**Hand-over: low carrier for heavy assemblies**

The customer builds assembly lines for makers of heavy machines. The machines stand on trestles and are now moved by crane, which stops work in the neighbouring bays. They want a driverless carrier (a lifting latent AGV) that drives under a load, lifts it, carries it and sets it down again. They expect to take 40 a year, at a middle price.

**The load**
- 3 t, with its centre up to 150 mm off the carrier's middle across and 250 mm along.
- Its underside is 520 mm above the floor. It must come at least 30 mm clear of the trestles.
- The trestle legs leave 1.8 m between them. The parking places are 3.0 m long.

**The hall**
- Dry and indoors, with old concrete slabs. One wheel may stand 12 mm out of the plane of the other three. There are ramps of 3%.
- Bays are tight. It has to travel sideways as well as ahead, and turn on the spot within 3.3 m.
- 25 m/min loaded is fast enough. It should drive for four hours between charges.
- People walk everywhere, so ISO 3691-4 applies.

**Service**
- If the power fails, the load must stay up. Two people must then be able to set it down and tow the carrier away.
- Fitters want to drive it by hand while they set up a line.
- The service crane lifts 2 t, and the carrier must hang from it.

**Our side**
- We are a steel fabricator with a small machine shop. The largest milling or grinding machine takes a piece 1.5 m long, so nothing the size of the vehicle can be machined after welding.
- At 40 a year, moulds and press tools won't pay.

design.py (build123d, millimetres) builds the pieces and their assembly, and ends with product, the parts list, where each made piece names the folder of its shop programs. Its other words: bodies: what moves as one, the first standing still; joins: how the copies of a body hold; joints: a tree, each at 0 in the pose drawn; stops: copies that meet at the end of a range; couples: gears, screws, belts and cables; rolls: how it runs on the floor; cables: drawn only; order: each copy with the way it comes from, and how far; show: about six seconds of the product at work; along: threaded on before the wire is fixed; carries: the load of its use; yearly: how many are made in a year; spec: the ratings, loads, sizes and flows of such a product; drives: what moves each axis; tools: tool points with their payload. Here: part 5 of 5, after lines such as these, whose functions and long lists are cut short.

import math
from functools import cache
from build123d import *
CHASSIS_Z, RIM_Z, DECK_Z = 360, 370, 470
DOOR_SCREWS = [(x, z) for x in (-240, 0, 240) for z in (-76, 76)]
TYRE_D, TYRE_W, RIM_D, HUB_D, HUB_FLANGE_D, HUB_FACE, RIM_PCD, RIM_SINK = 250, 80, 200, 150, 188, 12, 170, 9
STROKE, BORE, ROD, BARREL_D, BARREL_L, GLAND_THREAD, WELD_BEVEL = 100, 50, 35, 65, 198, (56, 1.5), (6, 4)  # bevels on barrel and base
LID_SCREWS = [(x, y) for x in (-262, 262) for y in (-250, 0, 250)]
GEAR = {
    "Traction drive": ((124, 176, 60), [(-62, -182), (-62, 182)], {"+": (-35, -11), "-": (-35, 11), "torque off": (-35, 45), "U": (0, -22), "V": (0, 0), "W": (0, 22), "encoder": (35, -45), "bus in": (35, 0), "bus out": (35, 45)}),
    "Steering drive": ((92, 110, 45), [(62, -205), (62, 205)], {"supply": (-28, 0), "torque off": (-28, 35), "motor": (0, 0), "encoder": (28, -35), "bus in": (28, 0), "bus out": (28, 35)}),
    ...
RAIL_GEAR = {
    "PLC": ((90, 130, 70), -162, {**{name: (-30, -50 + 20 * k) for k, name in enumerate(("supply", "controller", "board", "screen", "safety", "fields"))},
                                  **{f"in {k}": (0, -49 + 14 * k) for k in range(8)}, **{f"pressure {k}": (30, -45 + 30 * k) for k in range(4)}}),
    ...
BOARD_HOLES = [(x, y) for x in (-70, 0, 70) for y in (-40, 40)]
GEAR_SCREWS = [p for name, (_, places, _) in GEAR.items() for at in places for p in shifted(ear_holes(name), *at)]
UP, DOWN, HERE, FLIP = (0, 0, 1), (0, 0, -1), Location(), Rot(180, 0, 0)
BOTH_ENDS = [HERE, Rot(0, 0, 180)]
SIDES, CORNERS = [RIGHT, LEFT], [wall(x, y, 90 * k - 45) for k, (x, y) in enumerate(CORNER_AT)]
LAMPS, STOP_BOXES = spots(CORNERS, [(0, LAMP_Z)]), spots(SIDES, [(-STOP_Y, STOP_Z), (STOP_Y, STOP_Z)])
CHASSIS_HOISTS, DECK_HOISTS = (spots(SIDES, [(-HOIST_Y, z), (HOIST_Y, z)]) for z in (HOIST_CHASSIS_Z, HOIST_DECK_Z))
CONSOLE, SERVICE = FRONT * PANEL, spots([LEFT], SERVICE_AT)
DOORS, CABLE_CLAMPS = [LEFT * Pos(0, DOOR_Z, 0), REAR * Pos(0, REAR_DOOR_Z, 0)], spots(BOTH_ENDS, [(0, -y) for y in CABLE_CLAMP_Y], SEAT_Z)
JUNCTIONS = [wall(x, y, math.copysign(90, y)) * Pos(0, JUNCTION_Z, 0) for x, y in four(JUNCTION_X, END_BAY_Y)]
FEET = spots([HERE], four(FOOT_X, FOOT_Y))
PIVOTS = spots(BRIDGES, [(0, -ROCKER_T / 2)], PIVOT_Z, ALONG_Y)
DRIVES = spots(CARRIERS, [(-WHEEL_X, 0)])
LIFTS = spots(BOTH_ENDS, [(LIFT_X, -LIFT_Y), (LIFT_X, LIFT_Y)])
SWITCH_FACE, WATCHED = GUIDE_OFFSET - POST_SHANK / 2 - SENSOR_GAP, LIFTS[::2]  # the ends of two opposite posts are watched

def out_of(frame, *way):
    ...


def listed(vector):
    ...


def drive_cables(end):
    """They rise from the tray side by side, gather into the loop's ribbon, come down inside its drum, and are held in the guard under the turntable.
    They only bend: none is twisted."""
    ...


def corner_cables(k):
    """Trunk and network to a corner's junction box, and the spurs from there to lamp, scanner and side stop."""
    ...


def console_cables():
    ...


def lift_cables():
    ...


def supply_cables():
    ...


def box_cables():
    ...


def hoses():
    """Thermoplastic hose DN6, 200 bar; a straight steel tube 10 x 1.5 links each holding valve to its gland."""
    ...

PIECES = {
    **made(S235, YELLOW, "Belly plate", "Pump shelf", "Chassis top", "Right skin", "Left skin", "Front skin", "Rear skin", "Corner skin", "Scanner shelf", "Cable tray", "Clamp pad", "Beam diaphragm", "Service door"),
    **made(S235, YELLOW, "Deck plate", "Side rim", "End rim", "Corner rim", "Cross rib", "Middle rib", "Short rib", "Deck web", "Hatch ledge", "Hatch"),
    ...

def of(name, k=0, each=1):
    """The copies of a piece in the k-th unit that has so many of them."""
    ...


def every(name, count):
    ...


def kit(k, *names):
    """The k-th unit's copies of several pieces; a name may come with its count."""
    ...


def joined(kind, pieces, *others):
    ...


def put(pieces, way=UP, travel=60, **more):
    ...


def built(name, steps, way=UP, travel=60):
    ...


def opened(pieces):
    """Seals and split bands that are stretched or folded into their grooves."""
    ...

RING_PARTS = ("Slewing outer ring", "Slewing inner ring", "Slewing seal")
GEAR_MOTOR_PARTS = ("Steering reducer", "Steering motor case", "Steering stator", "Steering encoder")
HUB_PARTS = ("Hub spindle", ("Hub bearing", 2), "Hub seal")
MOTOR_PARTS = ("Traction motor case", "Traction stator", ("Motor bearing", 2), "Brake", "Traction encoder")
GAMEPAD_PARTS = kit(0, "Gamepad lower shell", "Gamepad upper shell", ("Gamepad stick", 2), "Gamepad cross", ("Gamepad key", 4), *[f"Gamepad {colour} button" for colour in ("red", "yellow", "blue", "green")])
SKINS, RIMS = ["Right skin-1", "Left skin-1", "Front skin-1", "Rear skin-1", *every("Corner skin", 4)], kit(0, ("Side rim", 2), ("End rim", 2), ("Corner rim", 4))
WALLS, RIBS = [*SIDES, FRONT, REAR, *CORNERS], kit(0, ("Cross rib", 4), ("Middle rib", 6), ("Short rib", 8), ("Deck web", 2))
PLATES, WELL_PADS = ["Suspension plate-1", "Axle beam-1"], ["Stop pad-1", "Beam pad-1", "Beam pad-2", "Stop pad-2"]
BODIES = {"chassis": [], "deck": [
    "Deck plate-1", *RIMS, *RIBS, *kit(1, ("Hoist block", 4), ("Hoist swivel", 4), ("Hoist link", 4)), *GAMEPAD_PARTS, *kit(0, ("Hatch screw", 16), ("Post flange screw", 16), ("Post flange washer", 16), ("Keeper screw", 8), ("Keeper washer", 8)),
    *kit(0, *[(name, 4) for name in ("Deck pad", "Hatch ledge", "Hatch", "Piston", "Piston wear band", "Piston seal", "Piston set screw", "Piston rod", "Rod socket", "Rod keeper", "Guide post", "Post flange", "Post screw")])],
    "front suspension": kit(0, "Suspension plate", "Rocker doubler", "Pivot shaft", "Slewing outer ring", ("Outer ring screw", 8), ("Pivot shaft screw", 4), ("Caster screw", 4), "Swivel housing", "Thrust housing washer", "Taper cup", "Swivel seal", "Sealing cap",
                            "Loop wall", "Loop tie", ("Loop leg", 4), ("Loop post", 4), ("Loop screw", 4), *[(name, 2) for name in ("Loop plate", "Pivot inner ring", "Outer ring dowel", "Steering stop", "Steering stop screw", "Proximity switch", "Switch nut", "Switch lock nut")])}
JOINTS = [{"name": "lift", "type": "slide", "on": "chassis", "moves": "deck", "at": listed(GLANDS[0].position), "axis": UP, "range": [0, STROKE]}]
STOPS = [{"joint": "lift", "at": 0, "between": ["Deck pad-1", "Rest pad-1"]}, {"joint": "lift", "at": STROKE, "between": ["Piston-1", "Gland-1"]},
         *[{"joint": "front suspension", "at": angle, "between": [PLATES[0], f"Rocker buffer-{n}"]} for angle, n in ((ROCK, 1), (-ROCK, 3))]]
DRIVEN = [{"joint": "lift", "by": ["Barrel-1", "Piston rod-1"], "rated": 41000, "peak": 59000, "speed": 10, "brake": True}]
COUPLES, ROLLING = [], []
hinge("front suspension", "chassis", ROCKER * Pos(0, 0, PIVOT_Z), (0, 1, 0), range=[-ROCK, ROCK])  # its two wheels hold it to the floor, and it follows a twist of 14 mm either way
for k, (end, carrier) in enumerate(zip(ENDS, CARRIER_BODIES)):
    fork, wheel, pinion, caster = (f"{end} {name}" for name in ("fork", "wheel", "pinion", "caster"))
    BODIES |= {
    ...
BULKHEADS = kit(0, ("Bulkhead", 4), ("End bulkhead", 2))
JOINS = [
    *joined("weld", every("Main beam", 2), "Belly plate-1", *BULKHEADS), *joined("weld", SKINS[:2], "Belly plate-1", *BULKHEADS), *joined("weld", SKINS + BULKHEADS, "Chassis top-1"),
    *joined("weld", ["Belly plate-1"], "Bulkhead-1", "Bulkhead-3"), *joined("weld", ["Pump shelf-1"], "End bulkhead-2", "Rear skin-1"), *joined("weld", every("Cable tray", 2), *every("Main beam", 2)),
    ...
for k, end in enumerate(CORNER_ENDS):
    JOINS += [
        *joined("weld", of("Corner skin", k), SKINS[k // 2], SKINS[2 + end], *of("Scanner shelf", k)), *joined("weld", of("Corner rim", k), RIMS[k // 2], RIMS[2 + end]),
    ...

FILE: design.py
for k in range(2):
    ribs, foam = of("Cross rib", k, 2), of("Guard foam", k, 4)
    JOINS += [
        *[[*of("Clamp foam", 2 * n + 1), *of("Cable clamp", n), "glue"] for n in (2 * k, 2 * k + 1)], *joined("glue", of("Clamp foam", k, 4)[::2], *of("Cable tray", k)),
        *joined("weld", every("Middle rib", 6), ribs[0]), *joined("weld", of("Short rib", k, 4), *ribs), *joined("glue", foam[:2], *of("Cable guard", k)), *joined("glue", foam[2:], *of("Turntable", k)),
        *joined("weld", of("Leg gusset", k, 2), *kit(k, "Turntable", "Drive leg")), [*kit(k, "Turntable", "Drive leg"), "weld"], *joined("weld", of("Caster cheek", k, 2), *of("Caster plate", k)),
        *joined("press", of("Outer ring dowel", k, 2), *of("Slewing outer ring", k)), *joined("press", of("Inner ring dowel", k, 2), *of("Turntable", k)),
        [*kit(k, "Tyre band", "Wheel rim"), "press"], [*kit(k, "Thrust shaft washer", "Kingpin"), "press"], *joined("press", kit(k, "Taper cup", "Swivel seal", "Sealing cap"), *of("Swivel housing", k)),
        [*kit(k, "Pivot outer ring", "Pivot bracket"), "press"], *joined("glue", of("Rocker buffer", k, 2), *of("Stop pad", k)), *[[*pair, "tie"] for pair in zip(of("Loop tie", k, 2), kit(k, "Loop wall", "Loop drum"))],
        [*kit(k, "Loop drum", "Drum foot"), "weld"], [*of("Loop wall", k), *of("Loop plate", 2 * k), "weld"],
    ]


def frame_steps():
    steps = [put(["Belly plate-1"]), put(every("Main beam", 2)), put(BULKHEADS, DOWN, 300)]
    for k, turn in enumerate(BOTH_ENDS):
        steps.append(put(of("Beam diaphragm", k, 2), out_of(turn, 0, -1, 0), 20))
    steps += [put(every("Pivot seat", 8)), put(WELL_PADS + every("Cylinder seat", 4)), put(every("Cable tray", 2)), put(every("Clamp pad", 4)), put(["Pump shelf-1"], DOWN)]
    for k, side in enumerate(SIDES):
        steps += built(f"side wall {k + 1}", [put([SKINS[k]]), put(of("Hoist block", k, 2), out_of(side, 0, 0, -1))], out_of(side, 0, 0, 1))
    steps += [put([skin], out_of(face, 0, 0, 1)) for skin, face in zip(SKINS[2:], WALLS[2:])] + [put(every("Foot block", 4), DOWN), put(every("Foot bracket", 4), DOWN), put(["Chassis top-1"])]
    steps += [put(of("Scanner shelf", k), out_of(corner, 0, 0, 1)) for k, corner in enumerate(CORNERS)]
    for k in range(len(FEET)):
        steps += built(f"foot {k + 1}", [put(of("Anti-tip foot", k)), put(of("Foot nut", k), UP, 80)], DOWN, 80)
    return steps + [put(every("Rest pad", 4), UP, 100), put(every("Rest pad screw", 4), UP, 100), put(every("Rocker buffer", 4))]


def drive_steps(k):
    inboard, outboard, foam = out_of(DRIVES[k], 1, 0, 0), out_of(DRIVES[k], -1, 0, 0), of("Guard foam", k, 4)
    return [
        put(of("Turntable", k)), put(of("Drive leg", k), DOWN), put(of("Leg gusset", k, 2), DOWN), opened(of("Turntable liner", k)), put(of("Inner ring dowel", k, 2)), put(kit(k, *RING_PARTS)), put(of("Inner ring screw", k, 8), DOWN), put(of("Outer ring dowel", k, 2)),
        put(foam[2:], DOWN, 20), {"group": f"guard {k + 1}", "steps": [put(of("Cable guard", k)), put(foam[:2])]},
        {"put": [f"@guard {k + 1}"], "path": [[0, 0, -12], listed(outboard * 40), [0, 0, -230]]}, put(of("Guard screw", k, 4), DOWN),
        put(kit(k, *HUB_PARTS, "Hub", ("Hub bearing cup", 2), "Hub input"), outboard), put(of("Spindle screw", k, 6), inboard),
        put(kit(k, *MOTOR_PARTS, "Traction rotor", "Brake disc"), inboard, 100), put(of("Traction motor screw", k, 4), inboard), put(of("Input set screw", k), DOWN, 90),
        put(kit(k, *GEAR_MOTOR_PARTS, "Steering shaft", "Steering rotor"), DOWN, 300), put(of("Steering motor screw", k, 4), DOWN),
        {"put": of("Pinion key", k), "path": [listed(inboard * 5), [0, 0, 50]]}, put(of("Pinion", k)), put(of("Pinion washer", k)), put(of("Pinion screw", k)),
        {"group": f"wheel {k + 1}", "steps": [put(of("Wheel rim", k)), put(kit(k, "Tyre band", "Tyre"), outboard, 100)]},
        {"put": [f"@wheel {k + 1}"], "path": [listed(outboard * (TYRE_W + 8)), [0, 0, -TYRE_D]]}, put(of("Rim screw", k, 8), outboard, 90),
    ]


def caster_steps(k):
    fork = [put(of("Caster plate", k)), put(of("Caster cheek", k, 2), DOWN), put(of("Kingpin", k)), put(of("Kingpin screw", k, 4), DOWN)]
    twins = [kit(n, "Caster wheel bearings", "Caster wheel centre", "Caster tread") for n in (2 * k, 2 * k + 1)]
    fork += [put(twins[0], DOWN, 150), put(of("Wheel shim", k), DOWN, 150), put(twins[1], DOWN, 150), put(of("Fork shim", k, 2), DOWN, 150), put(of("Caster axle", k), (1, 0, 0), 220)]
    for n, way in ((2 * k, 1), (2 * k + 1, -1)):
        fork += [put(of("Axle washer", n), (way, 0, 0)), put(of("Axle nut", n), (way, 0, 0))]
    housing = [put(of("Swivel housing", k)), put(kit(k, "Thrust shaft washer", "Thrust balls", "Thrust housing washer"), DOWN), put(of("Swivel seal", k), DOWN)]
    return [*fork, *built(f"swivel {k + 1}", housing, UP, 120), put(kit(k, "Taper cup", "Taper cone")), put(of("Bearing nut", k)), put(of("Sealing cap", k))]

def carrier_steps(k):
    """Rocker and beam are built on the bench with drive unit, cable loop and caster, and are craned into their bays."""
    floor, lid = of("Loop plate", k, 2)
    doubler = [put(["Rocker doubler-1"])] if k == 0 else []
    return [put([PLATES[k]]), *doubler, put(of("Steering stop", k, 2), DOWN), put(of("Steering stop screw", k, 2), DOWN, 90),
            *built(f"drive unit {k + 1}", drive_steps(k), DOWN, 100), put(of("Outer ring screw", k, 8)), put(of("Proximity switch", k, 2), UP, 80), put(of("Switch nut", k, 2), DOWN, 40), put(of("Switch lock nut", k, 2)),
            *built(f"drum {k + 1}", [put(of("Drum foot", k)), put(of("Loop drum", k))], UP, 100), put(of("Drum screw", k, 3), UP, 150), put(of("Loop leg", k, 4)),
            *built(f"loop pan {k + 1}", [put([floor]), put(of("Loop wall", k))], UP, 80), put(of("Loop post", k, 4)), {"put": of("Loop tie", k, 2), "in_place": "tied"}, put([lid]), put(of("Loop screw", k, 4)),
            *built(f"caster {k + 1}", caster_steps(k), DOWN, 100), put(of("Caster screw", k, 4))]


def suspension_steps():
    rocker = [*carrier_steps(0), put(["Pivot shaft-1"]), put(every("Pivot shaft screw", 4), UP, 90)]
    for n, pivot in enumerate(PIVOTS):
        inward = out_of(pivot, 0, 0, 1)
        rocker += built(f"bridge {n + 1}", [put(of("Pivot bracket", n)), put(kit(n, "Pivot outer ring", "Pivot inner ring"), inward)], -inward)
    return [*built("rocker", rocker, UP, 450), put(every("Pivot bracket screw", 4), UP, 90), *built("rear axle", carrier_steps(1), UP, 450), put(every("Beam screw", 8))]


def lift_steps(k):
    gland = [put(of("Gland", k)), *[opened(of(name, k)) for name in ("Gland O-ring", "Rod wear band", "Rod seal", "Wiper")], put(kit(k, "Gland elbow", "Elbow nut"), out_of(LIFTS[k], 1, 0, 0)), put(of("Piston rod", k), UP, 250),
             put(of("Piston", k), DOWN), put(of("Piston set screw", k), out_of(LIFTS[k], 1, 0, 0), 20), opened(of("Piston wear band", k)), opened(of("Piston seal", k))]
    cylinder = [put(of("Barrel", k)), put(of("Cylinder base", k), DOWN), *built(f"rod {k + 1}", gland, UP, 200)]
    upper, lower = of("Banjo seal", k, 2)
    return [*built(f"cylinder {k + 1}", cylinder, UP, 280), put(of("Gland screw", k, 4)), put([upper], DOWN), put(of("Holding valve", k), DOWN), put([lower], DOWN), put(of("Banjo bolt", k), DOWN),
            *built(f"guide {k + 1}", [put(of("Guide housing", k)), put(of("Guide bush", k))], UP, 100), put(of("Guide screw", k, 4)), put(of("Rod socket", k))]


def supply_steps():
    steps = []
    for k, lift in enumerate(WATCHED):
        out = out_of(lift, 1, 0, 0)
        switches = [put(of("Switch bracket", k)), put(of("Proximity switch", 2 + k, 2), out, 80), put(of("Switch nut", 2 + k, 2), out, 40), put(of("Switch lock nut", 2 + k, 2), -out)]
        steps += [*built(f"lift switches {k + 1}", switches, DOWN, 250), put(of("Switch bracket screw", k, 2), DOWN), put(of("Seat grommet", k), UP, 25)]
    plate = [put(["Backplate-1"]), put([copy for name, (_, places, _) in GEAR.items() for copy in every(name, len(places))]), put(every("Unit screw", len(GEAR_SCREWS))), put(["Top-hat rail-1"]), put(every("Rail screw", 2)),
             put([f"{name}-1" for name in RAIL_GEAR]), put(every("Standoff", len(BOARD_HOLES))), put(["Output board-1"]), put(every("Board screw", len(BOARD_HOLES)))]
    pack = [put(["Pump block-1"]), put(["Pump motor-1"], (-1, 0, 0), 80), put(every("Pump motor screw", 4), (-1, 0, 0)), put(["Oil tank-1"], (1, 0, 0), 80)]
    box = [put(["Electrical box-1"]), put(every("Lid nut", len(LID_SCREWS)), DOWN, 10), put(["Box end-1"], (0, -1, 0)), put(["Box end-2"], (0, 1, 0)), opened(["Inner entry seal-1", "Outer entry seal-1"])]
    steps += [put(["Flow divider-1"], UP, 280), put(every("Divider screw", 4)),
              put(every("Rubber mount", 4)), put(of("Pump nut", 0, 4), DOWN, 20), *built("power pack", pack, UP, 260), put(of("Pump nut", 1, 4)),
              *built("box", box, UP, 280), *built("control gear", plate, UP, 280), put(every("Box screw", 4)), put(["Box lid-1"]), put(every("Lid screw", 6)),
              put(["Battery tray-1"], UP, 280), put(["Battery-1"], UP, 280), put(every("Battery strap", 2), UP, 280), put(every("Strap screw", 4))]
    for k, box in enumerate(JUNCTIONS):
        steps += [put(of("Junction box", k), out_of(box, 0, 0, 1), 20), put(of("Junction screw", k, 2), out_of(box, 0, 0, 1), 30), put(every("Bulkhead grommet", 8)[k::4], out_of(box, 0, 0, 1), 20)]
    for k in range(len(CABLE_CLAMPS)):
        under, above = of("Clamp foam", k, 2)
        steps += [put([under]), *built(f"cable clamp {k + 1}", [put(of("Cable clamp", k)), put([above], DOWN)]), put(of("Cable clamp screw", k, 2))]
    for k, door in enumerate(DOORS):
        steps += [put(of("Service door", k), out_of(door, 0, 0, 1)), put(of("Door screw", k, len(DOOR_SCREWS)), out_of(door, 0, 0, 1))]
    return steps + [put(kit(0, "Isolator", "Charge socket", "Sounder", "Release socket"), (-1, 0, 0), 80), put(every("Service screw", 2 * len(SERVICE)), (-1, 0, 0)), put(["Safety edge-1"])]


def fitting_steps():
    front, behind = out_of(CONSOLE, 0, 0, 1), out_of(CONSOLE, 0, 0, -1)
    console = [put(["Console frame-1"]), put(["Console panel-1"], (0, 1, 0)), put(every("Console cheek", 2), (0, 1, 0), 80), put(every("Legend plate", 4), front),
               put(kit(0, "Touchscreen", "Screen glass"), front), put(every("Screen clamp", 2), behind), put(every("Screen screw", 4), behind)]
    console += [put(head, front) for head in (kit(4, "Stop button", "Mushroom"), kit(0, "Start button", "Start lens"), kit(0, "Reset button", "Reset cap"), kit(0, "Selector", "Selector knob"))]
    console += [put(block, behind) for block in (kit(n, f"{name} collar", f"{name} contacts") for n, name in ((4, "Stop"), (0, "Start"), (0, "Reset"), (0, "Selector")))]
    steps = [*built("console", console, (0, -1, 0), 120), put(every("Console screw", 4), (0, -1, 0)), put(every("Antenna", 2), (0, -1, 0)), put(every("Antenna nut", 2), (0, 1, 0), 20)]
    for k, (box, corner) in enumerate(zip(STOP_BOXES, CORNERS)):
        out, back, clear = out_of(box, 0, 0, 1), out_of(box, 0, 0, -1), out_of(corner, 0, 0, 1)
        stop = [put(of("Stop frame", k)), put(of("Stop tray", k), back), put(kit(k, "Stop button", "Mushroom"), out), put(kit(k, "Stop collar", "Stop contacts"), back)]
        scanner = [put(of("Scanner hood", k)), put(kit(k, "Scanner", "Scanner head"), clear, 100), put(of("Scanner screw", k, 2), -clear)]
        steps += [*built(f"stop box {k + 1}", stop, out, 100), put(of("Stop frame screw", k, 4), out), put(of("Grommet", k), clear, 20), *built(f"scanner {k + 1}", scanner, clear, 120),
                  put(of("Hood screw", k, 2), DOWN, 30), {"put": of("Hood nut", k, 2), "path": [[0, 0, 12], listed(clear * 80)]},
                  put(kit(k, "Lamp base", "Lamp lens"), clear), put(of("Lamp screw", k, 2), clear)]
    return steps


def deck_steps():
    """The deck is set down on its rest pads, which are shimmed (not drawn, simplified); posts and keepers then go in through the hatches.
    With these out again it lifts off by its own eyes, and battery, box, rocker and beam lie open."""
    deck = [put(["Deck plate-1"]), put(every("Hatch ledge", 4), DOWN), put(every("Cross rib", 4), DOWN, 100), put(kit(0, ("Middle rib", 6), ("Short rib", 8)), DOWN, 100), put(kit(0, ("Deck web", 2), ("Deck pad", 4)), DOWN, 100)]
    deck += [put([rim], DOWN, 100) for rim in RIMS] + [put(of("Hoist block", 1, 4), DOWN, 100)]
    steps = built("deck weldment", deck, UP, 150)
    steps += [{"put": of("Rod keeper", k), "path": [listed(out_of(lift, -40, 0, 0)), [0, 0, 90]]} for k, lift in enumerate(LIFTS)]
    steps += [put(every("Keeper washer", 8)), put(every("Keeper screw", 8), UP, 80)]
    for k in range(4):
        steps += built(f"post {k + 1}", [put(of("Post flange", k)), put(of("Guide post", k), DOWN), put(of("Post screw", k))], UP, 330)
    steps += [put(every("Post flange washer", 16)), put(every("Post flange screw", 16), UP, 80)]
    steps += [put(kit(n, "Hoist swivel", "Hoist link"), out_of(point, 0, 0, 1)) for n, point in enumerate(CHASSIS_HOISTS + DECK_HOISTS)]
    return steps + [put(every("Hatch", 4)), put(every("Hatch screw", 16)), put(GAMEPAD_PARTS)]


PAYLOAD = 3000  # with its centre within 150 across and 250 along of the deck's middle

product = {
    "name": "Heavy-duty lifting latent AGV, 3 t",
    "yearly": 40,
    "pieces": PIECES,
    "bodies": BODIES,
    "joins": JOINS,
    "joints": JOINTS,
    "stops": STOPS,
    "couples": COUPLES,
    "drives": DRIVEN,
    "rolls": {"along": [0, -1, 0], "wheels": ROLLING},
    "tools": [{"on": "Deck plate-1", "at": [0, 0, DECK_Z], "payload_kg": PAYLOAD}],
    "carries": [{"on": ["Deck plate-1"], "newtons": round(PAYLOAD * 9.81)}],
    # 48 V, 200 A, on 70 mm2: battery with its own main and charge fuses, isolator, 250 A fuse, two contactors in series, bus block.
    #   The first contactor and the timer's instantaneous contact charge the drives through a 15 A fuse and the resistor; 2 s later the timer closes the second contactor.
    #   The bus block's fuses feed two traction drives (80 A; 61 A motors, 16 mm2 throughout), two steering drives (30 A; 20 A motors) and the pump contactor (60 A; 40 A motor).
    #   Each drive has its motor and encoder leads, of drag-chain grade, through the tray, the loop, the slewing ring and the guard; CANopen links the drives to the vehicle controller and the field controller.
    # 24 V, 15 A: converter ahead of the contactors behind a 15 A fuse, fused terminals. They feed controller, PLC, safety relay, field controller, radio, touchscreen, output board and, by a trunk to
    #   each corner's junction box, scanner, lamp and side stop. The scanners' data run on the network cables; the eight proximity switches and the four pressure transducers go to PLC inputs.
    # Output board, 5 A: lamps and sounder are always supplied. Both brakes (1 A each) lie on one rail; raise and lower coils and the pump contactor on another.
    #   Each rail, and the drives' torque-off line, runs through a contact of the safety relay and one of the field controller, in series.
    # Emergency stop: the five stop buttons, on two channels to the safety relay. It takes the drives' torque off and opens both contactors, the precharge path and the board's two rails,
    #   so that the brakes close, the pump stops and the holding valves keep the deck. It resets by hand, and only if both contactors' mirror contacts show them open. No scanner is in this loop, so the person at the reset button doesn't block it.
    # Protective stop: the four scanners' safety outputs, on the trunks to the field controller. The drives brake, then it takes their torque off and opens the board's rails; the contactors stay in.
    #   It resumes by itself, with a warning and at creep speed, when the fields have been clear for 2 s. It switches the field sets by the drives' speed and steering angles; at creep speed a docking set leaves out the legs of the rack.
    # The gap under the deck: lowering follows a warning and needs clear fields, and the safety edge runs all round in the gap. Pressed or broken, the edge makes the field controller open the lower coil's lead,
    #   which stops the deck within 2 mm, and keep the lift's rail closed while the deck rises 20 mm.
    # Towing: a pendant with its own 24 V battery and a hold-to-run button plugs into the socket in the left skin. It pulls in the release relay, which breaks the stop loop
    #   and changes both leads of both brakes over from the board to the pendant. This needs nothing of the vehicle's supply; let go, the brakes close.
    # Oil: pump, 4/3 valve, flow divider, a hose to each side of each piston through its holding valve. The rated load takes 45 bar at the pistons, and 47 to 50 at the transducers from warm to cold oil.
    #   The PLC refuses a lift, and sets it down again, if their mean passes 57 bar or their differences put the load's centre outside its limit; at that limit the heaviest corner has 64 bar.
    #   The divider's reliefs, 80 bar, level the pistons on their glands; that takes 90 bar at the pump at most, whose relief opens at 100.
    #   To lower, the pump holds the rod sides at 20 bar. That opens all four check valves wide, the heaviest needing 13; the divider meters the four flows evenly back into one regulator, 4.7 L/min.
    #   Without power, the hand pump and the valve's override lower the deck, with the regulator turned down.
    "cables": [*drive_cables(0), *drive_cables(1), *[run for k in range(4) for run in corner_cables(k)], *console_cables(), *lift_cables(), *supply_cables(), *box_cables(), *hoses()],
    "order": [*frame_steps(), *suspension_steps(), *[step for k in range(4) for step in lift_steps(k)], *supply_steps(), *fitting_steps(), *deck_steps()],
    "show": [
        {"move": {"roll": 500}, "seconds": 1.2},
        {"move": {"lift": STROKE}, "seconds": 1.3},
        {"move": {"roll": 1000}, "seconds": 1.2},
        {"move": {"front steering": 90, "rear steering": 90, "front caster": 90, "rear caster": 90}, "seconds": 1},
        {"move": {"front steering": 0, "rear steering": 0, "front caster": 0, "rear caster": 0}, "seconds": 1},
        {"move": {"lift": 0}, "seconds": 1.3},
    ],
    "spec": {"grams": 1700000, "volts": 48, "watts": 8000, "loads": [{"in": "Barrel-1", "bar": 100}]},
}
